Subject: Industrial arm on a floor track, 100 cells a year

Hello,

We run workshops that print and trim large moulds. We plan to fit out 100 new cells a year and need a six-axis industrial arm on a floor track. Our own staff run the machines two shifts a day and repair them. Two fitters should be able to change any drive motor in two hours without taking the arm apart.

The heaviest tool is 60 kg, with its centre of mass up to 130 mm ahead of the tool face and 160 mm off its axis. Our tools fit ISO 9409-1-100-6-M8. A small print head, held by two M5 screws 28 mm apart, must also fit. We run the tools' own lines along the arm and need somewhere to tie them.

The wrist centre should reach 1.8 m from the arm's turning axis, and the arm must be able to face any way round. Travel along the track is at least 3.2 m. With the heaviest tool, we want 3 m of travel in 3 s and a half turn, stretched out, in 2.5 s. It should return to a point within 0.2 mm. If the control fails at full speed, nothing may run off its travel or tear a cable. If power fails, everything must hold still.

The track has a strip 7.2 m by 1.4 m on a concrete slab that we may drill. The slab can be 20 mm out of level. The whole machine may weigh 2,400 kg and the arm alone 900 kg. We lift the arm with a fork truck whose tines are 150 x 50 mm and spread to 800 mm between centres.

The hall is indoors, 5 to 40 °C, with trimming dust. The cell is fenced, and the gate is in the stop circuit. The control cabinet is bought separately. It stands at one end of the track, runs on three-phase 400 V, and has 24 V brake outputs and safety inputs.

Regards,
Head of Equipment

# The design

**What 60 kg does at each joint**

The tool's centre of mass lies 170 + 130 = 300 mm ahead of the wrist centre and 160 mm off axis, a lever of 340 mm. That is 60 × 9.81 × 0.34 = 200 Nm at the wrist. The moving parts of the wrist add about 10 Nm.

I set the links at 350 mm from the turning axis to the shoulder, 850 mm to the elbow, and 820 mm to the wrist with a 145 mm offset. Reach to the wrist centre is 350 + 850 + √(820² + 145²) = 2,033 mm. Stretched level, the tool puts 60 × 9.81 × 2.02 = 1,190 Nm on the shoulder. The arm's own weight adds about 235 × 9.81 × 0.85 = 1,960 Nm, from estimated masses.

**A tonne along the track**

The moving mass is about 1,050 kg: arm 635, carriage 355, tool 60. Covering 3 m in 3 s at 1.6 m/s takes 1.4 m/s², or about 1,600 N with the rotor's inertia.

A ball screw loses on length. Some 4.3 m of 50 mm screw whirls near 370 rpm, which is only 0.3 m/s at a 50 mm lead. A rack has no such limit.

The pinion has 28 teeth of module 3, so its pitch circle is 84 mm across. A 16 Nm motor through 7:1 gives 16 × 7 / 0.042 = 2,670 N, or 2,500 N after losses, at up to 1.88 m/s. At the 7,000 N peak, tooth bending is 7,000 / (28.5 × 3 × 0.35) = 234 MPa, which suits case-hardened 16MnCr5, good for about 300 MPa in reversed bending. An eccentric bush under the gearbox sets the mesh. A felt pinion oils the rack from a cartridge.

Each end has two shock absorbers, good for 3,000 J together. The moving mass brings 1,050 × 1.88² / 2 = 1,860 J, the rotor about 150 J, and the drive, if it still pushes at its peak, 7,000 × 0.075 = 525 J.

**A straight bed on a poor floor**

Two 100 x 150 x 8 tubes carry size 45 rails, 960 mm apart. Seat bars are welded on 20 mm thick and milled to 15.5 mm after stress relief. The strip left standing is the rail's datum shoulder.

Feet stand at most 1 m apart on M20 studs, which let the bed rise 39 mm or sink 11 mm. With the arm pointing over a corner of the carriage, the shoulder's 7.8 kNm peak and the weight put about 9.5 kN on a guide block. Midway between feet the tube gives 9,500 × 1,000³ / (48 × 210,000 × 11.3 × 10⁶) = 0.08 mm.

Covers shield the rails from falling dust. The saddles reach in beneath them to carry the 30 mm carriage plate.

**Facing any way round**

The base motor stands on the turning axis inside the column, so cables can't pass through the middle. They loop round the base inside a sheet drum.

A full circle rules out a plain fixed stop. Two 100 mm buffers at 182 mm radius would take 31° each, leaving under 300°. Instead, a lug under the column pushes a drag stop along a groove until it meets a buffer, at ±187°. The control stops at ±185°. The buffer pushes with up to an estimated 120 kN, 52 mm below the lug, so two screwed keepers hold the stop's long runner down.

**Holding the arm out**

The shoulder needs 3,150 Nm. The motor's usable 25 Nm × 171 gives 3,600 Nm after losses. A counterbalancer would ease this but adds a wearing unit to maintain, so I leave it out.

The spare 450 Nm is used up by 54 kg at the elbow. The link arm, arm housing and wrist castings are therefore aluminium A356, since iron is 2.6 times as dense. Base and column don't load the shoulder and are ductile iron, for stiffness. The elbow needs about 1,080 Nm and has 1,600 Nm.

**A wrist without wires**

Motors at the wrist would be simpler to drive. Moving three 7 kg motors there from behind the elbow would cost 21 × 9.81 × 1.2 = 250 Nm at the shoulder and send cables through turning joints. They stay behind the elbow and drive three nested shafts, with mitre gears and belts in the wrist.

- Roll needs 210 Nm and has 280 Nm.
- Bend needs 210 Nm and has 245 Nm, its reducer's rating.
- Flange turn needs 60 × 9.81 × 0.16 = 94 Nm and has 180 Nm.

At the bend axis's 560 Nm peak, its cheek belt pulls 5.6 / 0.0239 = 235 N, or 295 N with losses, against 420 N allowed. Warming by 40 K lengthens the aluminium housing 0.3 mm more than the steel shafts, so each shaft has one fixed bearing and slides elsewhere.

**Making 100 a year**

Sand casting suits the large hollow bodies at this volume: patterns are reusable and cores form the motor and cable rooms. It asks for 1.5° of draft and 3 mm of stock on machined faces. Rail covers, drum and most brackets are laser-cut and bent or rolled. Shafts are 42CrMo4, ground on their seats. Motors, reducers, rails, rack, belts and bearings are bought.

**Cables and tool lines**

An energy chain brings power and data from the cabinet end. A board at the base reads all seven resolvers, so one data cable replaces seven in the chain. Every motor unplugs. Two inductive switches on the carriage feed the safety inputs.

A plate on the flange holds the print head clear of the flange screws. The triangular bracket on top of the arm housing has an open window and a lip to strap tool lines to.

**Building it and opening it again**

The bed is levelled first, then rails, rack and carriage go on. Base and column are joined on the bench by their reducer. The arm housing and wrist are built on the bench as one unit and hung on the link arm.

The three large arm motors plug into keyed sleeves behind shaft seals, so they come off without draining oil. Roll and bend motors withdraw with their pulleys. Two pockets on the column, 188 x 88 mm inside and 760 mm apart, take the fork tines.

The brakes are in the motors, so without its motor the shoulder would drop with up to 3,150 Nm and the elbow with 1,080 Nm. Each machine therefore comes with a 1 t round sling and a 1 t hook that clamps on a fork tine; neither is in the model yet. The sling goes under the tool lines and round the arm housing's waist, 430 mm ahead of the elbow. Before the shoulder motor comes off, the elbow lays the housing level, pointing the way the link arm leans. Before the elbow motor does, the shoulder brings the housing as near level as it can. The sling then carries 1,080 / 0.43 = 2,500 N for the elbow, and 3,150 / 1.28 = 2,460 N for the shoulder. With the link arm upright, the truck's tines must rise to 2.8 m.

**Check against the brief**

- 60 kg tool: met by calculation for the drives' torque; the reducers' bearings and the castings are to be tested. The tightest joints are the shoulder, 3,150 of 3,600 Nm, and the bend axis, 210 of 245 Nm.
- Reach and travel: met, 2,033 mm against 1,800 mm, and 3.4 m against 3.2 m before a travel switch trips.
- 3 m in 3 s: met by calculation, 2.5 s at rated force.
- Half turn in 2.5 s: met by calculation, 2.1 s with an estimated 830 kg m².
- Any way round: met, ±185°.
- Return within 0.2 mm: to be tested. The bed gives a little under a stretched arm, though alike on each return.
- Runaway: missed on all six arm axes, to be tested on the track. Margins are thin: the base buffer takes 2,320 J for an estimated 2,080 J, the bend buffer 210 J for 200 J. Both, like the shoulder's and the elbow's, hold only if the motor is cut off before it gets there: a base motor that still pushes at its peak adds 7,000 × 0.05 / 0.182 = 1,900 J, which makes 3,980 J. Roll and flange turn have no hard stop. No machine cable passes there, but the tool lines do, and they could be wound up and torn if the control fails. Before release the machine must get a safety monitor that works without the control, watches the six arm resolvers, and cuts the amplifiers and drops the brakes before a buffer is met or a tool line runs out of slack. The model doesn't have it. Three things are still to be worked out: how it gets the resolver signals, which all pass through the one board at the base; whether it acts in time, as the bend axis at full speed takes only 2 / 245 s, or 8 ms, from its limit to its buffer; and how much slack the tool lines need. The arm's buffers are then still to be tested at full speed with 60 kg.
- Holding without power: every motor has a brake; holding torque to be tested.
- Floor strip: met, 6.39 x 1.20 m on 7.2 x 1.4 m. The chain's bend hangs 140 mm past the bed at full travel.
- Fixing to the slab: not shown yet. The feet have 28 M16 resin anchors, 125 mm deep; I must ask you for the slab's thickness and concrete grade, and work out from that whether they hold.
- Floor 20 mm out of level: met, 50 mm of adjustment.
- Mass: 2,035 of 2,400 kg in all and 635 of 900 kg for the arm, both within limits as estimates; to be weighed.
- Fork truck: the tines fit; balance to be tested. A hose and motor cables run ahead of the pockets, so the tines mustn't go far past them. The pockets must get a stop for the tine tips, which the model lacks.
- Tool face, print head, a place to tie tool lines, and 400 V supply: met, with six M8 threads on a 100 mm circle round a 63 mm bore, two M5 screws 28 mm apart, the bracket's window, and 400 V motors. Each of the cabinet's brake outputs must give 1 A at 24 V.
- Motor change in two hours: to be tested. The arm must hang in its sling before the shoulder or elbow motor comes off, and the tool must be off before a wrist motor is. Changing the two belts behind the elbow means removing the motor plate with its motors.
- Two shifts at 5 to 40 °C in dust: to be tested. The rack is open, and the rail covers are open on their inner side. The life of reducers, guides and rack is still to be worked out for your working cycle, and the rack needs a cover if dust wears it.

design.py (build123d, millimetres) builds the pieces and their assembly, and ends with product, the parts list, where each made piece names the folder of its shop programs. Its other words: bodies: what moves as one, the first standing still; joins: how the copies of a body hold; joints: a tree, each at 0 in the pose drawn; stops: copies that meet at the end of a range; couples: gears, screws, belts and cables; followers: pushed along until they touch; order: each copy with the way it comes from, and how far; show: about six seconds of the product at work; stands: false if it is held, hung or bolted down; mounted: what a wall, door or bench holds; pushed: stays until it is moved on; yearly: how many are made in a year; spec: the ratings, loads, sizes and flows of such a product; drives: what moves each axis; tools: tool points with their payload; harnesses: wires and cables with their ends, holds and runs, cut to length. Part 1 of 6:

FILE: design.py
"""Six-axis industrial arm for 60 kg on a rack-driven floor track."""

import functools
import math
from bisect import bisect
from collections import namedtuple
from itertools import accumulate

from build123d import *


X, Y, Z, ORIGIN = Vector(1, 0, 0), Vector(0, 1, 0), Vector(0, 0, 1), Vector(0, 0, 0)

# ---- Axes. In each link x points forward, y to the left; the angles are the controller's.
SHOULDER_X, SHOULDER_Z, LINK_L, ELBOW_OFFSET, FOREARM_L, FLANGE_X = 350, 815, 850, 145, 820, 170
BASE_TURN = -90
LOAD_CENTRE = Vector(0, 180, 150)  # of the rated load, from the flange
POSE = {"A1": -93, "A2": -79.5, "A3": 120.5, "A4": 0, "A5": 35, "A6": 0}
LIMITS = {"A1": (-185, 185), "A2": (-135, 35), "A3": (-120, 158), "A4": (-350, 350), "A5": (-119, 119), "A6": (-350, 350)}
OVERRUN = 2  # degrees past its limit at which an axis meets its buffer

# ---- Shop standards
STOCK, DRAFT, LEAD_IN, DRILL_POINT = 3, 1.5, 0.5, 118
PLAY, PILOT_PLAY, RING_GRIP = 0.04, 0.1, 0.01  # off a shaft, off a pilot over 100, and off the seat of a pressed bearing (K7)
LOCK_WASHER_T, LUG_T = 0.8, 2
EDGE_BREAK = 0.25  # on cut edges that a hand meets
DIAMOND_GRIP = 0.02  # a diamond pin's shank is ground to p6, which is always tight in a reamed H7 hole
DIAMOND_LAND, DIAMOND_FLANK = 1 / 6, 30  # a diamond pin's lands as a share of its diameter, and the degrees of its flanks
PITCH = {3: 0.5, 4: 0.7, 5: 0.8, 6: 1, 8: 1.25, 10: 1.5, 12: 1.75, 16: 2, 20: 2.5, 36: 1.5}
CLEARANCE = {3: 3.4, 4: 4.5, 5: 5.5, 6: 6.6, 8: 9, 10: 11, 12: 13.5, 16: 17.5, 20: 22}  # ISO 273
HEAD = {3: 5.5, 4: 7, 5: 8.5, 6: 10, 8: 13, 10: 16, 12: 18, 16: 24, 20: 30}  # ISO 4762
COUNTERBORE = {5: 10, 6: 11, 8: 15, 10: 18, 12: 20}
HEX_KEY = {3: 2.5, 4: 3, 5: 4, 6: 5, 8: 6, 10: 8, 12: 10, 16: 14, 20: 17}
NUT = {4: (7, 3.2), 6: (10, 5.2), 12: (18, 10.8), 16: (24, 14.8), 20: (30, 18)}  # ISO 4032: across flats, height
FINE_PITCH = {12: 1, 16: 1.5}
WASHER, RETAINER = {8: (8.4, 16, 1.6), 12: (13, 24, 2.5), 16: (17, 30, 3)}, (6.4, 18, 1.6)  # ISO 7089, 300 HV; ISO 7093
KEY = {12: (4, 1.5), 19: (6, 2.5), 20: (5, 1.1), 24: (8, 3), 30: (5, 1.1), 32: (10, 3)}  # DIN 6885, low form on tubes: width, height over the shaft
KEY_H, KEY_L = {4: 4, 5: 3}, 14  # of the loose keys, by their width
CIRCLIP = {12: (11.5, 1, 1.8), 20: (19, 1.2, 2.6), 30: (28.6, 1.5, 3.5)}  # DIN 471: groove, thickness, width
BEARINGS = {"6001": (12, 28, 8), "6804": (20, 32, 7), "6904": (20, 37, 9), "6204": (20, 47, 14), "6006": (30, 55, 13), "6909": (45, 68, 12)}
# Buffers of 95 Shore A polyurethane (shear modulus 11.2 MPa) take 7 J/cm3 at half their length, under 39 MPa; every axis has room for that stroke.
# At full speed, stretched, with 60 kg, the rotors, and gravity over the stroke, A1 brings 2,080 J, A2 1,450, A3 680 and A5 200.
Buffer = namedtuple("Buffer", "d length thread")
A1_BUFFER, A2_BUFFER, ARM_BUFFER, A5_BUFFER, BUFFER_J_CM3 = Buffer(65, 100, 12), Buffer(65, 75, 12), Buffer(50, 60, 10), Buffer(40, 25, 6), 7
# A zeroing cartridge's pin rests clear of the next link; the gauge that is screwed on pushes it into that link's notch.
SHORT_GAUGE, LONG_GAUGE, GAUGE_GAP, GAUGE_PIN_L, NOTCH_D = 10, 26, 1, 2, 6

# ---- Track bed, along y
TRACK_L, TRACK_MID, GAUGE = 6240, -430, 960
GUIDE_L, GUIDE_MID = 5040, -990  # the bed beyond the guides carries the chain's bend at full stroke
BEAM_W, BEAM_H, BEAM_WALL, BEAM_R, BEAM_Z = 100, 150, 8, 10, 40
BEAM_L = TRACK_L / 2  # beams and rack backing are butt-welded from two lengths
BEAM_CAP_T, BEAM_CAP_INSET = 5, 4
CROSS_W, CROSS_H, CROSS_WALL, CROSS_R, CROSS_Z, CROSS_PITCH = 60, 100, 5, 8, 50, 500
CROSS_YS = [-TRACK_L / 2 + 40, *(TRACK_L / 2 - k * CROSS_PITCH for k in range(11, 0, -1)), TRACK_L / 2 - 40]
SEAT_BAR, SEAT_T, RAIL_SEAT_W, RACK_SEAT_W, RACK_SHOULDER = 20, 15.5, 60, 30, 10  # what the mill leaves of the bar is the datum shoulder
RAIL_SEAT_L = GUIDE_L / 3  # the seats are welded on in lengths that the gantry mill can cut
RAIL_Z, RACK_Z = BEAM_Z + BEAM_H + SEAT_T, CROSS_Z + CROSS_H + SEAT_T
RAIL_W, RAIL_H, RAIL_L, RAIL_PITCH, RAIL_SINK = 45, 38, 4770, 105, 17  # size 45 profile rail
BLOCK_W, BLOCK_L, BLOCK_TOP, BLOCK_GAP, BLOCK_HOLES, BLOCK_SPAN = 86, 139, 60, 9.5, 60, 900
MODULE, PINION_TEETH, PINION_W, RACK_TEETH, RACK_SIDE, RACK_COUNT, RACK_HOLE_PITCH = 3, 28, 30, 104, 29, 5, 180
RACK_L = RACK_TEETH * MODULE * math.pi
DRIVE_X, DRIVE_Y = -165, -420
FELT_TEETH, FELT_W, FELT_BORE, FELT_DROP, FELT_PITCHES, OILER_D, OILER_L, OILER_STUD = 18, 20, 12, 118, 22, 52, 84, 12
RACK_BACK = DRIVE_X + MODULE * PINION_TEETH / 2 + RACK_SIDE - MODULE
RACK_SEAT_X, RACK_HOLE_X = RACK_BACK + RACK_SHOULDER - RACK_SEAT_W / 2, -10
BACKING_W, BACKING_H, BACKING_WALL, BACKING_R = 60, 40, 4, 5
BACKING_X = RACK_BACK + RACK_SHOULDER + BACKING_W / 2
COVER_T, COVER_IN, COVER_TOP, COVER_LOW, COVER_L, COVER_SCREW_Z, COVER_PITCH = 3, 400, 300, 163, TRACK_L / 3 - 2, 173, TRACK_L / 30
FOOT_YS = [TRACK_L / 2 - y for y in (250, 1250, 2250, 2750, 3750, 4750, 5750)]
FOOT_W, FOOT_OUT, FOOT_H, FOOT_NOSE, FOOT_T, FOOT_Z, JACK_OUT, JACK_L = 110, 66, 98, 52, 10, 54, 32, 120
SOLE_W, SOLE_L, SOLE_T, ANCHOR_SPAN, ANCHOR_H = 80, 220, 25, 160, 45
STOP_L, STOP_H, STOP_POST, STOP_FOOT, STOP_SINK = 110, 90, 40, 34, 13
SHOCK_D, SHOCK_L, SHOCK_IN, SHOCK_STROKE, SHOCK_BUTTON, SHOCK_Z = 36, 155, 115, 75, 10, 68
CHAIN_X, TROUGH_W, TROUGH_H, TROUGH_T = 140, 230, 50, 2
CHAIN_W, CHAIN_H, CHAIN_SIDE, CHAIN_PITCH, CHAIN_R, CHAIN_BAR, CHAIN_GLIDE = 180, 50, 12, 62.5, 125, (20, 5), (0.2, 0.5)
CHAIN_BEND_Y, CHAIN_LOWER, CHAIN_UPPER = 2250, 70, 23  # links in each run
CHAIN_Z = CROSS_Z + CROSS_H + TROUGH_T + CHAIN_H / 2

# ---- Carriage
SADDLE_IN, SADDLE_STEP, SADDLE_OUT, SADDLE_L, SADDLE_FOOT, SADDLE_H, SADDLE_LIP = -145, -85, 45, 140, 22, 44.5, 8
PLATE_W, PLATE_L, PLATE_T, PLATE_MID, FACING = 940, 1280, 30, -50, 2.5  # the seats of saddles, robot and gearbox are milled so deep
DECK_Z = RAIL_Z + BLOCK_TOP + SADDLE_H - FACING + PLATE_T
HALF_STROKE = GUIDE_L / 2 - SHOCK_IN - SHOCK_STROKE - SHOCK_BUTTON - (BLOCK_SPAN + SADDLE_L) / 2
TRAVEL = (GUIDE_MID - PLATE_MID - HALF_STROKE, GUIDE_MID - PLATE_MID + HALF_STROKE)
TOW_T, TOW_W, TOW_FOOT_Y, TOW_RISE_Y, TOW_END_Y, TOW_COMB_Y = 6, 200, 535, 590, 870, 770
SWITCH_X, SWITCH_SPAN, SWITCH_Y, SWITCH_DROP, SWITCH_T, SWITCH_L, SWITCH_NECK, CAM = BACKING_X, 28, 620, 108, 4, 50, 10, (16, 160, 10)
GEARBOX_FLANGE, GEARBOX_FLANGE_T, GEARBOX_PCD, GEARBOX_D, GEARBOX_PILOT, GEARBOX_NOSE, GEARBOX_H, GEARBOX_SHAFT = 185, 20, 163, 140, 130, 95, 160, 40
GEARBOX_PILOT_L, SPLINES, SPLINE_ROOT, SPLINE_W = 25, 8, 36, 7  # ISO 14 8 x 36 x 40
MESH_BUSH_D, MESH_BUSH_L, MESH_COLLAR_D, MESH_COLLAR_T, MESH_THROW = 140, 42, 146, 4, 0.5

# ---- Bought drives
Motor = namedtuple("Motor", "side corner length cap pilot pcd screw flange shaft shaft_l")
MAIN_MOTOR = Motor(190, 26, 340, 62, 180, 215, 12, 16, 32, 58)
ELBOW_MOTOR = Motor(182, 26, 230, 55, 180, 215, 12, 16, 32, 58)
WRIST_MOTOR = Motor(110, 16, 195, 42, 95, 130, 8, 12, 19, 55)
TRACK_MOTOR = Motor(150, 24, 215, 42, 130, 165, 10, 14, 24, 50)
# A reducer's z is 0 on its mounting face; the case reaches from -pilot to length, and the output hub from back to face.
Reducer = namedtuple("Reducer", "od pcd count screw body pilot flange length hub back face hub_pcd hub_angles hub_screw")
MAIN_REDUCER = Reducer(325, 300, 16, 12, 278, 20, 30, 105, 230, -20, 115, 180, tuple(range(15, 360, 30)), 16)
ELBOW_REDUCER = Reducer(244, 224, 16, 10, 204, 15, 14, 58, 160, -15, 68, 122, tuple(range(15, 360, 30)), 12)
ROLL_REDUCER = Reducer(159, 146, 16, 6, 131, 21, 12, 28, 112, -15, 50, 90, (42, 14, -14, -42, 138, 166, 194, 222), 8)
BEND_REDUCER = Reducer(135, 124, 12, 5, 113, 44, 12, 12, 94, 12, -50, 72, tuple(range(60, 301, 48)), 8)
FLANGE_REDUCER = Reducer(122, 108, 12, 5, 94, 18, 30, 30, 80, -18, 36, 44, tuple(range(30, 360, 60)), 8)
RATIO = {"track": 7, "A1": 141, "A2": 171, "A3": 141, "A4": 100, "A5": 100, "A6": 80}
SOCKET_RISE, SOCKET_REACH = 29, 26
ROTOR_SHOULDER = 6  # from the flange face: 2 proud of the spigot
SEAL_BORE, SEAL_D, SEAL_W, SEAL_DEPTH, SLEEVE_WAY_D = 50, 65, 8, 17, 57  # DIN 3760

# ---- Base
BASE_D, BASE_FLAT, BASE_T, BASE_PCD, BASE_BOLT_ANGLES, BASE_PIN_ANGLES = 650, 616, 35, 600, (30, 60, 120, 145, 215, 240, 300, 330), (45, 315)
BASE_RELIEF, BASE_RELIEF_D, BASE_DIMPLE_D = 4, 540, 144
BASE_TAB_X, BASE_TAB_W, PEDESTAL_LOW, PEDESTAL_HIGH, PEDESTAL_WALL, PEDESTAL_ROOF = -410, 220, 370, 290, 22, 40
DRUM_R, DRUM_T, DRUM_TOP, DRUM_RIM_H, DRUM_RIM_W, DRUM_SCREW_ANGLES = 274, 2, 310, 26, 16, (8, 75, 135)
BAND_R, BAND_LOW, BAND_SEAMS, BAND_SCREW_ANGLES, STRAP_HALF, STRAP_ZS = 292, 292, (-14, 166), (36, 90, 150), 7, (345, 385)
BOX_W, BOX_H, BOX_L, BOX_WALL, BOX_BOSS, BOX_BACK, LID_T = 200, 180, 155, 6, 16, -410, 3
DATA_W, DATA_H, DATA_L, DATA_WINDOW, DATA_PORT_D = 140, 150, 102, (100, 106), 6.5
BOARD_W, BOARD_H, BOARD_T, BOARD_HOLES, BOARD_POST = 104, 114, 1.6, (94, 104), 12
ENTRY_AT, ENTRY_SIZE, ENTRY_T, ENTRY_WINDOW, ENTRY_SPAN, ENTRY_PITCH = Vector(44, 0), (66, 130), 16, (40, 100), (54, 112), 16
SCREEN_BAR_W, SCREEN_BAR_T, SCREEN_BAR_EYE, SCREEN_CLIP_T = 6, 10, 14, 1.2
MOTOR_CORES = {"A1": (4, 14), "A2": (4, 14), "A3": (2.5, 9), "A4": (0.75, 3.5), "A5": (0.75, 3.5), "A6": (0.75, 3.5), "track": (1.5, 9)}  # mm2, and the amps that the amplifier allows without end
POWER_CABLE_D, SIGNAL_CABLE_D, EARTH_WIRE_D = {0.75: 8.1, 1.5: 10, 2.5: 11, 4: 12.5}, 5.4, 3.7
POST_ANGLE, POST_W, POST_T, POST_TIP_R, POST_NOTCH_R, POST_R, POST_SCREW_R, POST_TOE_R = 152, 50, 6, 302, 312, 340, 380, 400
# A1's stop: the column's lug takes a drag stop along a groove in the base's shelf until its post meets a buffer.
# Lug and buffer push 52 apart, with up to 120 kN; the stop's long runner passes that couple to the groove's floor and to two keepers, 57 kN at each end
SHELF_ANGLE, SHELF_R, SHELF_LOW, SHELF_TOP, ABUTMENT_GRIP, BUTTRESS_R = 176, 236, 250, 306, 30, 184
DRAG_IN, DRAG_OUT, DRAG_LEDGE, DRAG_PLAY, DRAG_FLOOR, DRAG_TOP, DOG_IN, DOG_OUT, DOG_TOP, A1_STOP_R, A1_STOP_Z = 160, 204, 8, 0.2, 284, 382, 165, 193, 418, 182, 349
SHELF_HALF, ABUTMENT_HALF, GROOVE_HALF, KEEPER_HALF, DRAG_HALF, DOG_HALF, A1_LUG_HALF, A1_BUFFER_LEAN = 72, 9, 57.5, 25, 20, 7, 7, 8  # degrees
KEEPER_W, KEEPER_T, KEEPER_GAP, KEEPER_SCREW_IN, KEEPER_SCREW_ANGLES, DRAG_CORNER = 30, 15, 1.5, 17, range(-20, 21, 10), 2
A1_LUG_W, A1_LUG_L, A1_LUG_R, A1_LUG_FOOT, A1_LUG_SINK, A1_LUG_SPAN = 28, 136, 6, 20, 6, 96
A1_LUG_BACKING, A1_LUG_BOSS_D = 42, 36  # iron behind the lug's screws: a pad in the hood, and a boss outside it round the right one
DRAG_SWING = LIMITS["A1"][1] + OVERRUN - 180 + A1_LUG_HALF + DOG_HALF

# ---- Rotating column
DISC_Z, DISC_LIP_Z, DISC_TOP, DISC_R, DISC_TAIL_X, DISC_TAIL_R, DISC_BACK = 452, 466, 482, 322, -70, 295, -350
DISC_PARTING = (DISC_LIP_Z + DISC_TOP) / 2
TURRET_R, COLUMN_WALL, COLUMN_EDGE_R, RING_R, RECESS_D = 228, 13, 22, 178, 298
SLOPE_FOOT, THROAT_FOOT = (-240, 612), (262, 470)
CHEEK_TIP, NECK_Y, TURRET_CORNER = (560, 180), -32, (150, -135)
RIM_FLAT, RIM_FLAT_OUT, RIM_FLAT_D = Vector(98, -170, 821), Vector(4, -8, 5).normalized(), 260  # room for the link arm while its back buffer gives
CHIN_PEG_Y, CHIN_PEG_UP, CHIN_PEG = 20, 125, (12, 60)
WINDOW_X, WINDOW_L, WINDOW_W = -18, 336, 304
MOTOR_GAP, MOTOR_SEAT_D, A2_FACE_Y = 68, 262, -45
HOSE_SLOT_X, HOSE_SLOT, HOOD_TOP, HOOD_W, HOOD_L = -259, (200, 56), 590, 116, 200
CABLE_PORTS = {1: (100, 655, 44), -1: (110, 545, 56)}  # side: x, z, diameter
POCKET_W, POCKET_H, POCKET_L, POCKET_WALL, POCKET_R, POCKET_AT = 200, 100, 250, 6, 10, (-80, 380, 690)
PAD_X, PAD_Y, PAD_Z, PAD_W, PAD_H, PAD_T, PAD_BOLT_SPAN, POCKET_ARM_SPAN = -40, 234, 598, 150, 90, 15, 48, 110
A2_STOP_R, A2_STOP_Y, A2_LUG_HALF, A2_LUG_L, A3_STOP_R, A3_STOP_Y, A3_LUG_HALF, A3_LUG_L, LUG_GAP = 195, -95, 11, 56, 156, -133, 9, 44, 6
A2_HORN_W, A3_HORN_W, HORN_T, HORN_ROOT_R, HORN_GAP, EAR_T, GAUGE_EAR_R = 70, 60, 54, 60, 20, 60, 13  # the buffers stand on cast horns, clear of the A1 motor
EDGE_GUARD_T = 3

# ---- Link arm: x, half width
LINK_Y, LINK_HALF_T, LINK_WALL, LINK_FULLNESS = -232, 68, 18, (4.5, 3)  # fullness of the inner and the outer half
LINK_ROWS = [(-172, 172), (10, 171), (120, 156), (300, 135), (600, 113), (730, 113), (968, 118)]
LINK_NIB_D, LINK_NIB_H, LUG_R = 26, 9, 7
LINK_HUB_GRIP, LINK_LID_Y, LINK_LEDGE, LINK_CLAMP_XS, LINK_PAD_Y, DIMPLE_D, DIMPLE = 40, -279, 15, (340, 550), -305, 84, 6
PLUG_D, PLUG_L, PLUG_SQUEEZE, OIL_PLUG, OIL_PLUG_L = 44, 10, 1.2, 12, 8

# ---- Arm housing: the tube as x, radius
TUBE_ROWS = [(-243, 90), (-100, 95), (150, 94), (320, 88), (432, 81)]
ARM_BACK, ARM_FRONT, ARM_COLLAR_R, ARM_WALL, BULKHEAD_X, BULKHEAD_BORE = -240, 500, 88, 12, -174, 44
BELLY = [(0, 0, 136), (292, 96, 45), (-100, 100, 60)]  # x, z, radius
A3_FACE_Y, A3_MOTOR_Y, A3_MOTOR_TURN, SCOOP_R, ELBOW_RELIEF_D = -100, 50, 25, 140, 156
A4_BELT_SPAN, A5_BELT_SPAN, A5_MOTOR_ANGLE = 120, 150, 10
LOBE, LOBE_R, BELT_ROOM_R, MOTOR_PLATE_T, SPACER_T, SPACER_BORE, PILOT_H, PORT_X = 72, 34, 50, 15, 55, 70, 4, -199
LOBE_BLEND = [(-170, 0, 0, 0), (-152, 3.5, 0.6, 1.5), (-135, 12, 2, 5), (-90, 57, 10, 17), (-45, 115, 20, 30)]  # x, and how far the lobes are drawn in there
BELT_SLIDE, JACK_Z = 2, 7  # the A4 and A5 motors slide so far each way in their slots; jack bolts push them out to tension the belts
A5_PORT_X, A5_PORT_DROP, RETAINER_PCD = -212, 95, 69
RACK_PAD_X, RACK_PAD_Z, ANGLE_L, ANGLE_LEG, ANGLE_T = 190, 250, 180, 50, 6
SADDLE_PAD_HALF, SADDLE_PAD_DROP, SIDE_BOSS, SIDE_BOSS_D = 64, 10, Vector(160, 96, 110), 24
TRIANGLE_H, TRIANGLE_TOP, TRIANGLE_T, TRIANGLE_LIP = 172, 62, 5, 45

# ---- Wrist, from its centre
COLLAR_L, COLLAR_FLOOR, COLLAR_R, A4_GAUGE_Z = 59, 15, 87, 50
FORK_BACK, FORK_SPIGOT, FORK_R, FORK_SIDE, FORK_GAP, FORK_CROTCH, FORK_SEAT_Y, FORK_SINK = -275, 20, 74, 89, 57, -145, 76, 24
FORK_PIN, FORK_PIN_ANGLES = (8, 24), (90, 270)  # the A4 reducer's hub centres the fork and two diamond pins clock it; the screws' grip carries the 560 Nm
FORK_RIM_R = COLLAR_R - SHORT_GAUGE - GAUGE_GAP
A5_STOP_X, A5_STOP_Z, ANVIL_W, ANVIL_XS, A5_GAUGE_R, A6_GAUGE_X, FINGER_W = 76, 57, 40, (52, 89), 86, 158, 24
FINGER_WAY_Z, FINGER_WAY_L = 56, 22  # room in the fork for A6's gauge finger while the buffer gives
CHEEK = [(-205, 0, 50), (-140, 0, 68), (0, 0, 75)]
A5_APEX, A6_APEX = -205, -195
WRIST_COVER_T, WRIST_COVER_INSET, WRIST_COVER_R, BELT_WAY_W, BELT_WAY_DEPTH, CAP_D, CAP_T, CAP_PCD, CAP_SCREW_STEP, COVER_PAD_D, COVER_PAD_H = 26, 3, 6, 56, 21, 92, 3, 76, 25, 60, 2
ROLLER_AT, ROLLER_THROW, ROLLER_LIFT, ROLLER_D, ROLLER_W = Vector(-90, 37.5), 5.5, 3.5, 36, 16  # half a turn of the eccentric takes up 1.2 of belt
BELT_WASHER_T, BELT_WASHER_ROOM, BUSH_L, BUSH_PLAY, BUSH_GRIP, TUBE_SEAL = 1.5, 2, 20, 0.07, 0.03, (12, 16, 3)
SWING_R, SWING_SIDE, SWING_NECK_R, SWING_FLAT_X, SWING_FRONT, GEAR_ROOM_D = 64, 49, 61, 104, 110, 46
MITRE_MODULE, MITRE_TEETH, MITRE_FACE, MITRE_BACK, MITRE_HUB, MITRE_KEY_Z, MITRE_SCREW_Z, SHIM_T = 2, 20, 9, 35, 32, 27, 30, 1
CARTRIDGE_D, CARTRIDGE_FLANGE, CARTRIDGE_FLANGE_T, CARTRIDGE_PCD, FLANGE_SINK = 45, 74, 12, 60, 6
BELT_PITCH, BELT_W, BELT_T = 5, 15, 1.7  # 5MGT, good for 420 N; A5's peak torque pulls 235 N, or 295 with losses
GROOVE_DEPTH, GROOVE_R, GROOVE_FLARE, GROOVE_TIP_R = 2, 1.52, 10, 0.5  # 5MGT groove: floor radius (the tooth's 1.44 and play), degrees of each flank, tip radius
Pulley = namedtuple("Pulley", "teeth bore boss hub hub_l screw_z")
A4_PULLEY, A5_PULLEY, WRIST_PULLEY = Pulley(32, 30, 36, 46, 22, 6), Pulley(32, 20, 25, 0, 1.5, 0), Pulley(30, 12, 17, 0, 2.5, 0)
MOTOR_PULLEY, LONG_MOTOR_PULLEY = Pulley(32, 19, 32, 40, 16.5, 9), Pulley(32, 19, 32, 40, 35, 18)  # A5's and A4's: each stands on its rotor's shoulder
PULLEY_KEY_Z, END_SCREW = 8, 4
END_FLOAT = 1  # room beside each sliding seat; 40 K grow the housing 0.3 more than its steel shafts
COUPLING_D, COUPLING_L, COUPLING_NOSE, COUPLING_KEY_Z = 40, 48, 18, 9
# Tool flange: ISO 9409-1-100-6-M8
FLANGE_D, FLANGE_T, FLANGE_PCD, FLANGE_BORE, FLANGE_BORE_DEPTH = 125, 28, 100, 63, 6
TOOL_PLATE_T, TOOL_REACH, TOOL_TIP_R, TOOL_SPIGOT_D, TOOL_SPIGOT_L = 12, 112, 26, FLANGE_BORE - 0.02, 5  # 63 h7

# ---- Harness clamps (DIN 3015): bore, length, height, screw span
Clamp = namedtuple("Clamp", "bore length height span")
BIG_CLAMP, SMALL_CLAMP, LEAD_CLAMP, CLAMP_W = Clamp(52, 86, 66, 66), Clamp(39, 70, 58, 52), Clamp(16, 42, 33, 26), 30


# ======== Features. Each piece keeps the list of its machined ones.
Feature = namedtuple("Feature", "kind at way size depth more")
FEATURES = []


def piece(make):
    @functools.cache
    @functools.wraps(make)
    def made(*sizes):
        first = len(FEATURES)
        part = make(*sizes)
        part.features = FEATURES[first:]
        return part
    return made


def facing(at, way):
    """The plane at a point whose z is the given way."""
    way = Vector(way).normalized()
    across = Y if abs(way.X) > 0.9 else X
    return Plane(at, x_dir=across - way * across.dot(way), z_dir=way)


def side_view(y=0):
    """Sketches on it are drawn in x and z."""
    return Plane.XZ.offset(-y)


def polar(radius, angle, z=0):
    return Vector(radius * math.cos(math.radians(angle)), radius * math.sin(math.radians(angle)), z)


def ring(at, way, pcd, angles):
    """Points on a pitch circle, at the given angles or so many evenly."""
    angles = [(k + 0.5) * 360 / angles for k in range(angles)] if isinstance(angles, int) else angles
    return [facing(at, way).from_local_coords(polar(pcd / 2, a)) for a in angles]


def grid(at, way, across, along):
    return [facing(at, way).from_local_coords((u, v)) for u in sorted({-across / 2, across / 2}) for v in sorted({-along / 2, along / 2})]


def moved(points, by):
    return [Vector(p) + Vector(by) for p in points]


def outline(points, radius=0):
    face = Face(Wire.make_polygon(points))
    face = face if face.normal_at().Z > 0 else Face(Wire.make_polygon(points[::-1]))
    return face.fillet_2d(radius, face.vertices()) if radius else face


def disc(d):
    return Face(Wire.make_circle(d / 2))


def oblong(w, h, radius=0):
    return outline([(-w / 2, -h / 2), (w / 2, -h / 2), (w / 2, h / 2), (-w / 2, h / 2)], radius)


def sector(inner, outer, half, radius=0):
    """Part of a ring, so many degrees to each side of +x."""
    arcs = [Edge.make_three_point_arc(*(polar(r, a) for a in (-half, 0, half))) for r in (outer, inner)]
    face = Face(Wire([*arcs, *(Edge.make_line(polar(inner, a), polar(outer, a)) for a in (-half, half))]))
    return face.fillet_2d(radius, face.vertices()) if radius else face


def wedge(inner, outer, half, radius):
    """A lug on +x whose flanks point at the origin."""
    return outline([(r, side * r * math.tan(math.radians(half))) for r, side in ((inner, -1), (outer, -1), (outer, 1), (inner, 1))], radius)


def cut_edges(sheet):
    """The edges round a folded sheet that has no holes yet: those of its two ends and of its two narrowest flat faces."""
    flats = sheet.faces().filter_by(GeomType.PLANE)
    ends = flats.filter_by(lambda face: len(face.edges()) > 4)
    return (ends + (flats - ends).sort_by(SortBy.AREA)[:2]).edges()


def wrap(circles, inset=0):
    """The outline that a band takes round circles (x, y, radius), listed anticlockwise."""
    circles = [(Vector(x, y), r - inset) for x, y, r in circles]
    pairs = list(zip(circles, circles[1:] + circles[:1]))
    out = [math.degrees(math.atan2((b - a).Y, (b - a).X) - math.acos((r - s) / (b - a).length)) for (a, r), (b, s) in pairs]
    edges = []
    for k, ((a, r), (b, s)) in enumerate(pairs):
        turn = (out[k] - out[k - 1]) % 360
        edges.append(Edge.make_three_point_arc(*(a + polar(r, out[k - 1] + turn * f) for f in (0, 0.5, 1))))
        edges.append(Edge.make_line(a + polar(r, out[k]), b + polar(s, out[k])))
    return Face(Wire(edges))


def steps(start, *lands, inside=False, edge=LEAD_IN):
    """A turned contour as (radius, z), from lands (diameter, z where it ends); its proud corners are chamfered."""
    sign, points = -1 if inside else 1, []
    for k, (d, end) in enumerate(lands):
        r, before, after = d / 2, lands[k - 1][0] if k else None, lands[k + 1][0] if k + 1 < len(lands) else None
        points += [(r - sign * edge, start), (r, start + edge)] if edge and (before is None or sign * (d - before) > 2 * edge) else [(r, start)]
        points += [(r, end - edge), (r - sign * edge, end)] if edge and (after is None or sign * (d - after) > 2 * edge) else [(r, end)]
        start = end
    return points


def turned(outside, inside=None, at=ORIGIN, way=Z, mode=Mode.ADD):
    inside = inside or [(0, outside[0][1]), (0, outside[-1][1])]
    revolve(facing(at, way).location * (Plane.XZ * outline([*outside, *inside[::-1]])), Axis(at, way), mode=mode)


def rod(at, way, d, length, mode=Mode.ADD):
    extrude(facing(at, way) * disc(d), length, mode=mode)


def boss(at, way, d, length, mode=Mode.ADD):
    """A drafted round boss, d across at its tip."""
    turned([(d / 2 + length * math.tan(math.radians(2 * DRAFT)), 0), (d / 2, length)], at=at, way=way, mode=mode)


def pad(at, way, w, h, radius, length):
    """A drafted oblong boss, w by h at its tip."""
    grow = length * math.tan(math.radians(DRAFT))
    loft([facing(at, way) * oblong(w + 2 * grow, h + 2 * grow, radius + grow), facing(at, way).offset(length) * oblong(w, h, radius)], ruled=True)


def cut_round(kind, points, way, contour, size, depth, more=None):
    tool = Solid.revolve(Plane.XZ * outline([(0, contour[0][1]), *contour, *([(0, contour[-1][1])] if contour[-1][0] else [])]), 360, Axis.Z)
    add([facing(p, way).location * tool for p in points], mode=Mode.SUBTRACT, clean=False)
    FEATURES.extend(Feature(kind, Vector(p), Vector(way), size, depth, more) for p in points)


def drill(points, way, d, depth, kind="drill"):
    """Through holes."""
    cut_round(kind, points, way, [(d / 2, -1), (d / 2, depth + 0.5)], d, depth)


def clear(points, way, size, depth, sink=0):
    """Clearance holes for screws, counterbored if sink is given."""
    if sink:
        cut_round("counterbore", points, way, [(COUNTERBORE[size] / 2, -1), (COUNTERBORE[size] / 2, sink)], COUNTERBORE[size], sink)
    drill(moved(points, way * sink), way, CLEARANCE[size], depth - sink)


def tap(points, way, size, depth, through=False):
    core, drilled = (size - PITCH[size]) / 2, depth + 2 * PITCH[size]
    blind = [(size / 2, depth), (core, depth), (core, drilled), (0, drilled + core * math.tan(math.radians(20)))]
    cut_round("tap", points, way, [(size / 2, -1), *([(size / 2, depth + 0.8)] if through else blind)], size, depth, through)


def blind(at, way, d, depth):
    """A hole that ends in the drill's point."""
    cut_round("blind", [at], way, [(d / 2, -1), (d / 2, depth), (0, depth + d / 2 / math.tan(math.radians(DRILL_POINT / 2)))], d, depth)


def pin_holes(points, way, d, depth):
    """Blind reamed holes, with room under the pin."""
    cut_round("ream", points, way, [(d / 2, -1), (d / 2, depth + 1.1 + d / 2 / math.tan(math.radians(DRILL_POINT / 2)))], d, depth)


def notch(at, way):
    """The cone that a zeroing cartridge's pin feels for."""
    blind(at, way, NOTCH_D, LEAD_IN)


def seat(at, way, d, depth, fit=True, open_d=0):
    """A flat-bottomed bore; one that fits is H7 and has a lead-in. Within open_d it is cast hollow."""
    mouth = [(d / 2 + LEAD_IN, 0), (d / 2, LEAD_IN)] if fit else [(d / 2, 0)]
    cut_round("seat", [at], way, [*mouth, (d / 2, depth)], d, depth, (fit, open_d))


def mill(floor, up, height, kind="pocket"):
    """Takes away what stands on a sketch: a "pocket" or narrow "groove" within walls, an open "face", a long "strip", a "step" round an island, or the stock on a "side"."""
    extrude(floor, height, dir=up, mode=Mode.SUBTRACT, clean=False)
    FEATURES.append(Feature(kind, floor.center() + up * height, -up, None, height, floor))


def pilot(d):
    """A spigot for a seat of this size."""
    return d - (PILOT_PLAY if d > 100 else PLAY)


def ring_seat(name):
    """Bore and depth for a bearing's outer ring."""
    return BEARINGS[name][1] - RING_GRIP, BEARINGS[name][2]


def key_reach(shaft):
    """From the axis to the floor of a hub's keyway."""
    return shaft / 2 + KEY[shaft][1] + 0.3


def keyway(shaft, start, end, mode=Mode.SUBTRACT):
    """A parallel key on +x of a shaft along z, or the way for it in a hub."""
    width, rise = KEY[shaft]
    width, reach = (width, key_reach(shaft)) if mode == Mode.SUBTRACT else (width - PLAY, shaft / 2 + rise)
    extrude(Pos(reach / 2, 0, start) * oblong(reach, width), end - start, mode=mode)


def key_outline(width):
    return wrap([(0, side * (KEY_L - width) / 2, width / 2) for side in (-1, 1)])


def key_floor(shaft):
    """From the axis to the floor of a shaft's keyseat."""
    width, rise = KEY[shaft]
    return shaft / 2 + rise - KEY_H[width]


def spline(play=0, stock=0):
    """The splined bore of the pinion, with stock for grinding, or with play the shaft in it."""
    with BuildSketch(mode=Mode.PRIVATE) as profile:
        with PolarLocations(SPLINE_ROOT / 2, SPLINES):
            Rectangle(SPLINE_W, SPLINE_W - play)
        Circle(GEARBOX_SHAFT / 2 - 0.2 * bool(play), mode=Mode.INTERSECT)
        Circle((SPLINE_ROOT - play - stock) / 2)
        fillet(profile.vertices().sort_by_distance(ORIGIN)[-2 * SPLINES - 1:].filter_by(lambda v: abs(v.Y) > 1), 0.5)
    return profile.sketch


def folded(points, t, inside=None):
    """The section of a bent sheet that lies left of a line of points; the inside radius is t unless given."""
    points, inside = [Vector(p) for p in points], inside or t
    ways = [(b - a).normalized() for a, b in zip(points, points[1:])]
    lefts = [Z.cross(w) for w in (ways[0], *ways, ways[-1])]
    other = [p + (a + b) * (t / (1 + a.dot(b))) for p, a, b in zip(points, lefts, lefts[1:])]
    face = outline(points + other[::-1])
    for k in range(1, len(points) - 1):
        turns_left = ways[k - 1].cross(ways[k]).Z > 0
        for corner, radius in ((points[k], inside + t * turns_left), (other[k], inside + t * (not turns_left))):
            face = face.fillet_2d(radius, [face.vertices().sort_by_distance(corner)[0]])
    return face


def hollow_section(w, h, wall, radius):
    return Face(oblong(w, h, radius).outer_wire(), [oblong(w - 2 * wall, h - 2 * wall, radius - wall).outer_wire()])


def section(x, half_w, above, below, fullnesses, slope):
    """A full oval across x; both halves lean in from the parting by the draft."""
    edges = []
    for high, fullness in zip((above, -below), fullnesses):
        lean = min(slope * abs(high), 0.6 * half_w)
        turns = [k * math.pi / 400 for k in range(401)]
        rise = [abs(math.sin(t)) ** (2 / fullness) if 0 < k < 400 else 0 for k, t in enumerate(turns)]
        fine = [Vector(x, (half_w - lean * r) * math.copysign(abs(math.cos(t)) ** (2 / fullness), math.cos(t)), high * r) for t, r in zip(turns, rise)]
        run = [0, *accumulate((b - a).length for a, b in zip(fine, fine[1:]))]
        spots = [(bisect(run, s := run[-1] * k / 12) - 1, s) for k in range(1, 12)]
        points = [fine[0], *(fine[i] + (fine[i + 1] - fine[i]) * ((s - run[i]) / (run[i + 1] - run[i])) for i, s in spots), fine[-1]]
        ways = [Vector(0, -lean, way * high).normalized() * (run[-1] / 12) for way in (1, -1)]
        edges.append(Edge.make_spline(points, ways, parameters=list(range(13)), scale=False))
    return Wire(edges)


def even(rows, count):
    """Rows at even steps, on curves that pass through the given ones and never overshoot them."""
    spans = [math.hypot(b[0] - a[0], max(abs(v - u) for u, v in zip(a[1:], b[1:]))) for a, b in zip(rows, rows[1:])]
    rates = [[(v - u) / h for u, v in zip(a, b)] for a, b, h in zip(rows, rows[1:], spans)]
    slopes = [rates[0], *([2 * p * q / (p + q) if p * q > 0 else 0 for p, q in zip(a, b)] for a, b in zip(rates, rates[1:])), rates[-1]]
    for i in range(count):
        s, k = i * sum(spans) / (count - 1), 0
        while k < len(spans) - 1 and s > spans[k]:
            s, k = s - spans[k], k + 1
        t, h = s / spans[k], spans[k]
        yield [(1 + 2 * t) * (1 - t) ** 2 * a + t * (1 - t) ** 2 * h * p + t * t * (3 - 2 * t) * b + t * t * (t - 1) * h * q for a, b, p, q in zip(rows[k], rows[k + 1], slopes[k], slopes[k + 1])]


def barrel(row, way):
    """Rows that close an end round a joint's axis."""
    x, half_w, above, below = row
    return [(x + way * half_w * (1 - math.sqrt(1 - f * f)), half_w * f, above * (1 - 1.3 * (1 - f) ** 4), below * (1 - (1 - f) ** 2)) for f in (0.12, 0.2, 0.3, 0.4, 0.5, 0.6, 0.7, 0.8, 0.87, 0.93, 0.97, 0.99, 1)][::way]


def flowing(rows, fullness, at, count=40):
    """A smooth solid along x through rows (x, half width, height above and below the parting)."""
    rows = list(even(rows, count))
    near = [(rows[max(k - 1, 0)], rows[min(k + 1, count - 1)]) for k in range(count)]
    steep = [min(math.hypot(1, (b[1] - a[1]) / (b[0] - a[0])), 4) for a, b in near]
    return Solid.make_loft([at * section(*r, fullness, math.tan(math.radians(DRAFT)) * s) for r, s in zip(rows, steep)])


# ======== Frames of the links, and the hole patterns that two pieces share
BED, GUIDES = Pos(0, TRACK_MID, 0), Pos(0, GUIDE_MID, 0)
DECK = Pos(0, 0, DECK_Z)
BASE = DECK * Pos(0, 0, -FACING) * Rot(0, 0, BASE_TURN)
COLUMN = BASE * Rot(0, 0, POSE["A1"])
LINK = COLUMN * Pos(SHOULDER_X, 0, SHOULDER_Z) * Rot(0, POSE["A2"], 0)
ARM = LINK * Pos(LINK_L, 0, 0) * Rot(0, POSE["A3"], 0)
FOREARM = ARM * Pos(0, 0, ELBOW_OFFSET)
FORK = FOREARM * Pos(FOREARM_L, 0, 0) * Rot(POSE["A4"], 0, 0)
SWING = FORK * Rot(0, POSE["A5"], 0)
FLANGE = SWING * Rot(POSE["A6"], 0, 0) * facing((FLANGE_X, 0, 0), X).location

RAIL_HOLES = [Vector(0, (k + 0.5) * RAIL_PITCH) for k in range(-23, 23)]
RACK_MIDS = [(n - (RACK_COUNT - 1) / 2) * RACK_L for n in range(RACK_COUNT)]
RACK_HOLES = [Vector(RACK_HOLE_X, y + (k - 2.5) * RACK_HOLE_PITCH) for y in RACK_MIDS for k in range(6)]
RACK_PINS = [Vector(RACK_HOLE_X, y + k * RACK_HOLE_PITCH) for y in RACK_MIDS for k in (-2, 2)]
RACK_SHIFT = (DRIVE_Y - GUIDE_MID) % (MODULE * math.pi)
COVER_HOLES, BEAM_HOLES = ([Vector(0, (k - (count - 1) / 2) * COVER_PITCH, COVER_SCREW_Z) for k in range(count)] for count in (10, 15))
THIRDS, HALVES = [k * TRACK_L / 3 for k in (-1, 0, 1)], [-BEAM_L / 2, BEAM_L / 2]
STOP_HOLES = grid(Y * -(STOP_POST + STOP_L) / 2, Z, 32, 32)
SADDLE_HOLES = [Vector((SADDLE_IN + SADDLE_STEP) / 2, y) for y in (-48, 0, 48)]
SADDLE_PINS, SADDLE_PIN = [(a + b) / 2 for a, b in zip(SADDLE_HOLES, SADDLE_HOLES[1:])], (10, 50)
SIDES = [Rot(0, 0, turn) * Pos(GAUGE / 2, 0, 0) for turn in (0, 180)]
BLOCK_PLACES = [Pos(0, PLATE_MID + y, 0) * side for side in SIDES for y in (-BLOCK_SPAN / 2, BLOCK_SPAN / 2)]
TOW_HOLES = grid((0, TOW_FOOT_Y + 18, 0), Z, 150, 0)
CHAIN_FIXED_Y, CHAIN_MOVING_Y = CHAIN_BEND_Y - CHAIN_LOWER * CHAIN_PITCH, CHAIN_BEND_Y - CHAIN_UPPER * CHAIN_PITCH
CHAIN_END_HOLES = grid((0, CHAIN_PITCH / 2, 0), Z, CHAIN_W - CHAIN_SIDE, 0)
TOW_TOP = CHAIN_Z + 2 * CHAIN_R - CHAIN_H / 2 - DECK_Z
COMB_BORES = {"switch 1": (-66, 5), "switch 2": (-54, 5), "track power": (-38, 10), "data": (-18, 8), "motors": (16, 30), "earth": (54, 8)}  # x, diameter
COMB_HOLES, COMB_FIXED_Y = grid(ORIGIN, Z, 156, 0), CHAIN_FIXED_Y - 35
BED_EARTH = Vector(-RACK_SEAT_W / 2, 60 - RACK_L / 2, SEAT_T / 2)
BASE_BOLTS, BASE_PINS = ring(ORIGIN, Z, BASE_PCD, BASE_BOLT_ANGLES), ring(ORIGIN, Z, BASE_PCD, BASE_PIN_ANGLES)
BOX_MID = Vector(BOX_BACK + BOX_L / 2, 0, BASE_T + BOX_H / 2)
BOX_FEET = grid((BOX_BACK + 50, 0, BASE_T), Z, 60, 130)
BOX_SIDE_SCREWS = [Vector(-BOX_W / 2, side * (DATA_H / 2 + 5.5), z) for side, z in ((1, 100), (1, 125), (-1, 125))]
A1_HUB_Z = DISC_Z - MAIN_REDUCER.face
HUB_SPIGOT, WRIST_SPIGOT = 8, 4
TOOLING_D = 8.2  # holes by which large pieces are held on the gantry mill
BASE_TOOLING, COLUMN_TOOLING = ring(Z * (A1_HUB_Z - 1), Z, 120, 6), ring(Z * DISC_TOP, Z, 540, (60, 75, 120, 150, 210, 240, 295, 315, 335))
PLATE_TOOLING, FLANGE_TOOLING = ring(ORIGIN, Z, 800, 4), ring(Z * BASE_T, Z, 440, (15, 75, 260, 315))
SHOULDER = Vector(SHOULDER_X, 0, SHOULDER_Z)
HOOD_HOLES = grid((DISC_BACK, 0, (DISC_LIP_Z + DISC_TOP) / 2), X, 120, 0)
PADS = [facing((PAD_X, side * PAD_Y, PAD_Z), Y * side) for side in (1, -1)]
PAD_BOLTS = grid(ORIGIN, Z, PAD_BOLT_SPAN, PAD_BOLT_SPAN)
LINK_HUBS = [(0, MAIN_REDUCER, A2_FACE_Y - MAIN_REDUCER.face), (LINK_L, ELBOW_REDUCER, A3_FACE_Y - ELBOW_REDUCER.face)]
LINK_TOOLING = [p for x, _, y in LINK_HUBS for p in ring((x, y - DIMPLE, 0), Y, 54, 4)]
ELBOW_TOOLING, BULKHEAD_TOOLING = ring(Y * (A3_MOTOR_Y - DIMPLE), Y, 124, 4), ring((BULKHEAD_X, 0, ELBOW_OFFSET), X, 86, (90, 140, 220, 270))
BLANK, ELBOW_BLANKS = 10, [Vector(p.X, A3_FACE_Y + ELBOW_REDUCER.pilot + 1 + DIMPLE, p.Z) for p in ELBOW_TOOLING]  # plugs shut those beside the A3 seal and in the column's disc
A4_MOTOR, A5_MOTOR = Vector(A4_BELT_SPAN, 0), polar(A5_BELT_SPAN, 270 - A5_MOTOR_ANGLE)  # y and z from the forearm's axis
MOTOR_PLATE_HOLES = [*(polar(77, a) for a in (90, 160, 200)), *(A4_MOTOR + Y * s for s in (-60, 60)), *(A5_MOTOR + s for s in (X * 60, X * -60, Y * -60))]
MOTOR_PLATE_PINS, MOTOR_PLATE_PIN = [polar(77, 112), polar(84, 312)], (6, 24)  # they centre the A6 motor on its shaft
ANGLE_HOLES = grid(ORIGIN, Z, 50, 0)
WRIST_COVER_HOLES = [Vector(x, side * z) for x, z in ((-172, 42), (-118, 52), (-62, 55)) for side in (-1, 1)]
CAP_HOLES = ring(ORIGIN, Z, CAP_PCD, sorted((group + k * CAP_SCREW_STEP for group in (-120, 0, 120) for k in (-1, 0, 1)), key=abs))  # the last two lie over the belt way
TOOL_HOLES = grid((0, TOOL_REACH - 8, 0), Z, 28, 0)
POST_FOOT = Plane(Rot(0, 0, POST_ANGLE) * Pos(0, 0, BASE_T))
POST_SCREWS, POST_PINS = ([Vector(POST_SCREW_R + 11 * side, 14 * side * hand) for side in (-1, 1)] for hand in (-1, 1))
RETAINER_HOLES = ring((BULKHEAD_X, 0, ELBOW_OFFSET), X, RETAINER_PCD, (60, 180, 300))
BELT_PORTS = [(Vector(PORT_X, A4_MOTOR.X + LOBE, ELBOW_OFFSET), Y), (Vector(A5_PORT_X, A5_MOTOR.X - LOBE, ELBOW_OFFSET - A5_PORT_DROP), -Y)]  # to guide each belt on and to pluck it
JACK_BOLTS = [(Vector(0, 0, JACK_Z), X, A4_MOTOR.X), (Vector(A5_MOTOR.X, 0, JACK_Z), Y, -A5_MOTOR.Y)]  # in the motor spacer: line, way, and how far off the motor's axis lies
LINK_EARTH = Vector(440, LINK_PAD_Y, 45)


def buffer_seats(plane, radius, low, high, buffer, lean=0, heel=0):
    """Two buffers round a plane's z that face each other, with their tips at these angles: the planes they stand on, x outward.
    A long one leans inward about the radius heel, so that it is pressed squarely at mid stroke."""
    return [Plane(plane.location * Rot(0, 0, angle) * Pos(heel, 0, 0) * Rot(0, 0, side * lean) * Pos(radius - heel, side * buffer.length, 0) * Rot(90 * side, 0, 0)) for angle, side in ((low, -1), (high, 1))]


def beside(seat_plane, plane, inner, outer, back, front, radius):
    """A rectangle laid out from a buffer's seat, outward and along the buffer, on a plane across the joint's axis."""
    corners = [plane.to_local_coords(seat_plane.from_local_coords((u, 0, v))) for u, v in ((inner, back), (outer, back), (outer, front), (inner, front))]
    return plane * outline([(p.X, p.Y) for p in corners], radius)


A1_LUG, A1_LUG_HOLES = Plane(Z * (DISC_Z + A1_LUG_SINK), x_dir=polar(-1, SHELF_ANGLE), z_dir=-Z), grid(X * A1_STOP_R, Z, 0, A1_LUG_SPAN)
A1_BUFFERS = buffer_seats(Plane(Rot(0, 0, SHELF_ANGLE) * Pos(0, 0, A1_STOP_Z)), A1_STOP_R, -DRAG_SWING - DOG_HALF, DRAG_SWING + DOG_HALF, A1_BUFFER, A1_BUFFER_LEAN, DRAG_IN + DRAG_CORNER)
KEEPER_HOLES = {side: [polar(edge + side * KEEPER_SCREW_IN, a) for a in KEEPER_SCREW_ANGLES] for side, edge in ((-1, DRAG_IN), (1, DRAG_OUT))}
SHELF = Plane(Rot(0, 0, SHELF_ANGLE) * Pos(0, 0, SHELF_TOP))
A2_BUFFERS = buffer_seats(facing(SHOULDER + Y * A2_STOP_Y, -Y), A2_STOP_R, -LIMITS["A2"][1] - OVERRUN - A2_LUG_HALF, -LIMITS["A2"][0] + OVERRUN + A2_LUG_HALF, A2_BUFFER)
A3_BUFFERS = buffer_seats(side_view(A3_STOP_Y), A3_STOP_R, 180 + LIMITS["A3"][0] - OVERRUN - A3_LUG_HALF, 180 + LIMITS["A3"][1] + OVERRUN + A3_LUG_HALF, ARM_BUFFER)
A5_BUFFERS = [facing((A5_STOP_X, 0, side * A5_STOP_Z), Z * side) for side in (-1, 1)]
A3_HORN_TIP = (A3_BUFFERS[0].origin + A3_BUFFERS[1].origin) / 2 - Y * (ARM_BUFFER.d / 2 + 1)
STOP_LUGS = [(0, A2_STOP_R, A2_FACE_Y - LUG_GAP, A2_LUG_HALF, A2_LUG_L), (LINK_L, -A3_STOP_R, A3_FACE_Y - LUG_GAP, A3_LUG_HALF, A3_LUG_L)]  # on the link arm: axis, reach, end face, half angle, length


def buffer_holes(seats, buffer):
    for plane in seats:
        tap([plane.origin], -plane.z_dir, buffer.thread, 2 * buffer.thread)


def clamp_plane(at, up, along):
    """A clamp stands on this plane, with its bore along the plane's y."""
    return Plane(at, x_dir=Vector(along).cross(up), z_dir=up)


def clamp_holes(plane, clamp):
    return [plane.from_local_coords((side * clamp.span / 2, 0)) for side in (-1, 1)]


BASE_CLAMP = clamp_plane(polar(226, 100, BASE_T + DRUM_RIM_H), Z, polar(1, 10))
DISC_CLAMPS = [clamp_plane(polar(238, 130, DISC_Z), -Z, polar(1, 220)), clamp_plane((-10, -277, DISC_TOP), Z, X)]
LINK_CLAMPS = [clamp_plane((x, LINK_PAD_Y, 0), -Y, X) for x in LINK_CLAMP_XS]
ARM_CLAMPS = [clamp_plane((x, A3_FACE_Y, z), -Y, -X) for x, z in ((215, 200), (-110, 204))]
LOBE_CLAMP = clamp_plane((-205, A5_MOTOR.X + 20, ELBOW_OFFSET + A5_MOTOR.Y - LOBE), -Z, Y)
BELLY_PORT = Vector(228, 60, 80)
# Each cartridge stands over its notch with A2 at -90, A3 at 90 and the other axes at 0.
Gauge = namedtuple("Gauge", "body frame at out reach wall")
GAUGE_EAR_T, FINGER_R = LONG_GAUGE + GAUGE_GAP - LUG_GAP, FLANGE_D / 2 + GAUGE_GAP + SHORT_GAUGE

GAUGES = {"A1": Gauge("column", COLUMN, polar(POST_NOTCH_R, POST_ANGLE, DISC_TOP), Z, LONG_GAUGE, DISC_TOP - DISC_LIP_Z),
          "A2": Gauge("column", COLUMN, SHOULDER + Vector(0, A2_FACE_Y + GAUGE_EAR_T, A2_STOP_R), Y, LONG_GAUGE, GAUGE_EAR_T),
          "A3": Gauge("arm", ARM, Vector(0, A3_FACE_Y + GAUGE_EAR_T, -A3_STOP_R), Y, LONG_GAUGE, GAUGE_EAR_T),
          "A4": Gauge("arm", FOREARM * facing(X * ARM_FRONT, X).location, Vector(0, -COLLAR_R, A4_GAUGE_Z), -Y, SHORT_GAUGE, 7),
          "A5": Gauge("fork", FORK, Vector(A5_GAUGE_R, -SWING_SIDE - GAUGE_GAP - SHORT_GAUGE, 0), -Y, SHORT_GAUGE, 8),
          "A6": Gauge("swing", SWING, Vector(A6_GAUGE_X, 0, FINGER_R), Z, SHORT_GAUGE, 9.5)}


def gauge_hole(axis):
    g = GAUGES[axis]
    tap([g.at], -g.out, 8, g.wall, through=True)


def gauge_ear(axis, root):
    """Carries a cartridge that lies along y."""
    g = GAUGES[axis]
    extrude(side_view(g.at.Y) * wrap([(g.at.X, g.at.Z, GAUGE_EAR_R), (g.at.X + root.X, g.at.Z + root.Z, 2 * GAUGE_EAR_R)]), g.wall, dir=-g.out)


# A1, A2 and A3 run in oil; A1's drains by the plug in its reducer's case. The wrist's gear rooms hold semi-fluid grease,
# kept in by the bearings' contact seals and the lip seal in the A5 shaft; what leaks into the forearm drains by a plug.
# Ports: body, its frame, the plug's seat, the way out
OIL_R, OIL_WAY_D = 118, 8
OIL_PORTS = {"A1 filler": ("column", COLUMN, Vector(0, OIL_R, DISC_Z + MOTOR_GAP + STOCK), Z, 50),
             **{f"A2 {use}": ("column", COLUMN, SHOULDER + Vector(0, A2_FACE_Y + MOTOR_GAP, side * OIL_R), Y, 47) for use, side in (("filler", 1), ("drain", -1))},
             **{f"A3 {use}": ("arm", ARM, side_view(A3_FACE_Y + 22).from_local_coords(polar(128, a)), side_view().from_local_coords(polar(1, a)), 52) for use, a in (("filler", 225), ("drain", 315))},
             "forearm": ("arm", ARM, Vector(424, 58, ELBOW_OFFSET - 58), (Y - Z).normalized(), 0),
             "fork": ("fork", FORK, Vector(A5_APEX, 0, 72), Z, 42), "swing": ("swing", SWING, Vector(44, 0, SWING_NECK_R), Z, 40)}


def oil_ports(body):
    for _, _, at, out, depth in (port for port in OIL_PORTS.values() if port[0] == body):
        tap([at], -out, OIL_PLUG, OIL_PLUG_L + 4, through=not depth)
        if depth:
            blind(at, -out, OIL_WAY_D, depth)


DECK_CLAMPS = [clamp_plane((-320, 440, 0), Z, polar(1, 240)), clamp_plane((-420, -230, 0), Z, -Y)]


# ======== Track bed
@piece
def make_beam():
    """It lies along y, with its outer face on +x."""
    with BuildPart() as beam:
        extrude(side_view() * Pos(0, BEAM_H / 2) * hollow_section(BEAM_W, BEAM_H, BEAM_WALL, BEAM_R), BEAM_L / 2, both=True)
        tap(moved(BEAM_HOLES, (BEAM_W / 2, 0, -BEAM_Z)), -X, 6, BEAM_WALL, through=True)
    return beam.part


@piece
def make_beam_cap():
    with BuildPart() as cap:
        extrude(oblong(BEAM_W - 2 * BEAM_CAP_INSET, BEAM_H - 2 * BEAM_CAP_INSET, BEAM_R - BEAM_CAP_INSET), BEAM_CAP_T)
    return cap.part


@piece
def make_cross_member():
    with BuildPart() as member:
        extrude(Plane.YZ * Pos(0, CROSS_H / 2) * hollow_section(CROSS_W, CROSS_H, CROSS_WALL, CROSS_R), (GAUGE - BEAM_W) / 2, both=True)
        drill([ORIGIN], Z, 6, CROSS_WALL)  # vent for welding
    return member.part


@piece
def make_rail_seat():
    """The rail lies against the shoulder on +x; either end is flat and tapped for an end stop."""
    with BuildPart() as bar:
        extrude(oblong(RAIL_SEAT_W, RAIL_SEAT_L - 1), SEAT_BAR)
        mill(Pos((RAIL_W - RAIL_SEAT_W) / 4, 0, SEAT_T) * oblong((RAIL_W + RAIL_SEAT_W) / 2, RAIL_SEAT_L), Z, SEAT_BAR - SEAT_T, "strip")
        for side in (-1, 1):
            mill(Pos(RAIL_W / 2, side * RAIL_SEAT_L / 2, SEAT_T) * oblong(40, 2 * STOP_L + 2, 11), Z, SEAT_BAR - SEAT_T)
        stops = [p * side for side in (-1, 1) for p in moved(STOP_HOLES, Y * RAIL_SEAT_L / 2)]
        tap(moved([p for p in RAIL_HOLES if abs(p.Y) < RAIL_SEAT_L / 2] + stops, Z * SEAT_T), -Z, 12, SEAT_T, through=True)
    return bar.part


@piece
def make_rack_seat():
    """One length of rack lies with its back against the shoulder on +x, and its teeth overhang the other edge."""
    holes, pins = (moved([p for p in points if abs(p.Y) < RACK_L / 2], (RACK_BACK - RACK_SEAT_X, 0, SEAT_T)) for points in (RACK_HOLES, RACK_PINS))
    with BuildPart() as bar:
        extrude(oblong(RACK_SEAT_W, round(RACK_L) - 1), SEAT_BAR)
        mill(Pos(-RACK_SHOULDER / 2, 0, SEAT_T) * oblong(RACK_SEAT_W - RACK_SHOULDER, RACK_L), Z, SEAT_BAR - SEAT_T, "strip")
        tap(holes, -Z, 8, SEAT_T, through=True)
        drill(pins, -Z, 8, SEAT_T, "ream")
        tap([BED_EARTH], X, 8, 16)
    return bar.part


@piece
def make_rack_backing():
    with BuildPart() as tube:
        extrude(side_view() * Pos(0, BACKING_H / 2) * hollow_section(BACKING_W, BACKING_H, BACKING_WALL, BACKING_R), BEAM_L / 2, both=True)
    return tube.part


@piece
def make_foot_bracket():
    """It stands out from the beam along +x."""
    half = FOOT_W / 2
    with BuildPart() as foot:
        extrude(Plane.YZ * folded([(-half, FOOT_H), (-half, 0), (half, 0), (half, FOOT_H)], FOOT_T, 1.5 * FOOT_T), FOOT_OUT)
        extrude(side_view() * outline([(FOOT_OUT, FOOT_NOSE), (FOOT_OUT, FOOT_H), (2 * FOOT_T, FOOT_H)]), FOOT_W, both=True, mode=Mode.SUBTRACT)
        clear([X * JACK_OUT], Z, 20, FOOT_T)
    return foot.part


@piece
def make_sole_plate():
    with BuildPart() as sole:
        extrude(oblong(SOLE_W, SOLE_L), SOLE_T)
        tap([Z * SOLE_T], -Z, 20, SOLE_T, through=True)
        clear(grid(Z * SOLE_T, Z, 0, ANCHOR_SPAN), -Z, 16, SOLE_T)
    return sole.part


@piece
def make_chain_trough():
    half = TROUGH_W / 2
    with BuildPart() as trough:
        extrude(side_view() * folded([(-half, TROUGH_H), (-half, 0), (half, 0), (half, TROUGH_H)], TROUGH_T, 2 * TROUGH_T), COVER_L / 2, both=True)
        chamfer(cut_edges(trough), EDGE_BREAK)
        near = TRACK_MID + THIRDS[0]
        clear(moved(CHAIN_END_HOLES, Y * (CHAIN_FIXED_Y - near)) + moved(COMB_HOLES, Y * (COMB_FIXED_Y - near)), Z, 6, TROUGH_T)
    return trough.part


@piece
def make_rail_cover():
    """x = 0 is the beam's outer face, z = 0 its own lower edge."""
    high = COVER_TOP - COVER_LOW
    with BuildPart() as cover:
        extrude(side_view() * folded([(COVER_T, 0), (COVER_T, high), (COVER_IN - (GAUGE + BEAM_W) / 2, high)], COVER_T), COVER_L / 2, both=True)
        chamfer(cut_edges(cover), EDGE_BREAK)
        clear(moved(COVER_HOLES, Z * -COVER_LOW), X, 6, COVER_T)
    return cover.part


@piece
def make_end_stop():
    """Holds a shock absorber; y = 0 is the end of the rail seat."""
    with BuildPart() as stop:
        extrude(Pos(0, -STOP_L / 2) * oblong(RAIL_SEAT_W, STOP_L), STOP_H)
        mill(Pos(0, -(STOP_POST + STOP_L) / 2 - 6, STOP_FOOT) * oblong(RAIL_SEAT_W + 24, STOP_L - STOP_POST + 12, 12), Z, STOP_H - STOP_FOOT)
        clear(moved(STOP_HOLES, Z * STOP_FOOT), -Z, 12, STOP_FOOT, sink=STOP_SINK)
        tap([Z * SHOCK_Z], -Y, SHOCK_D, STOP_POST, through=True)
    return stop.part
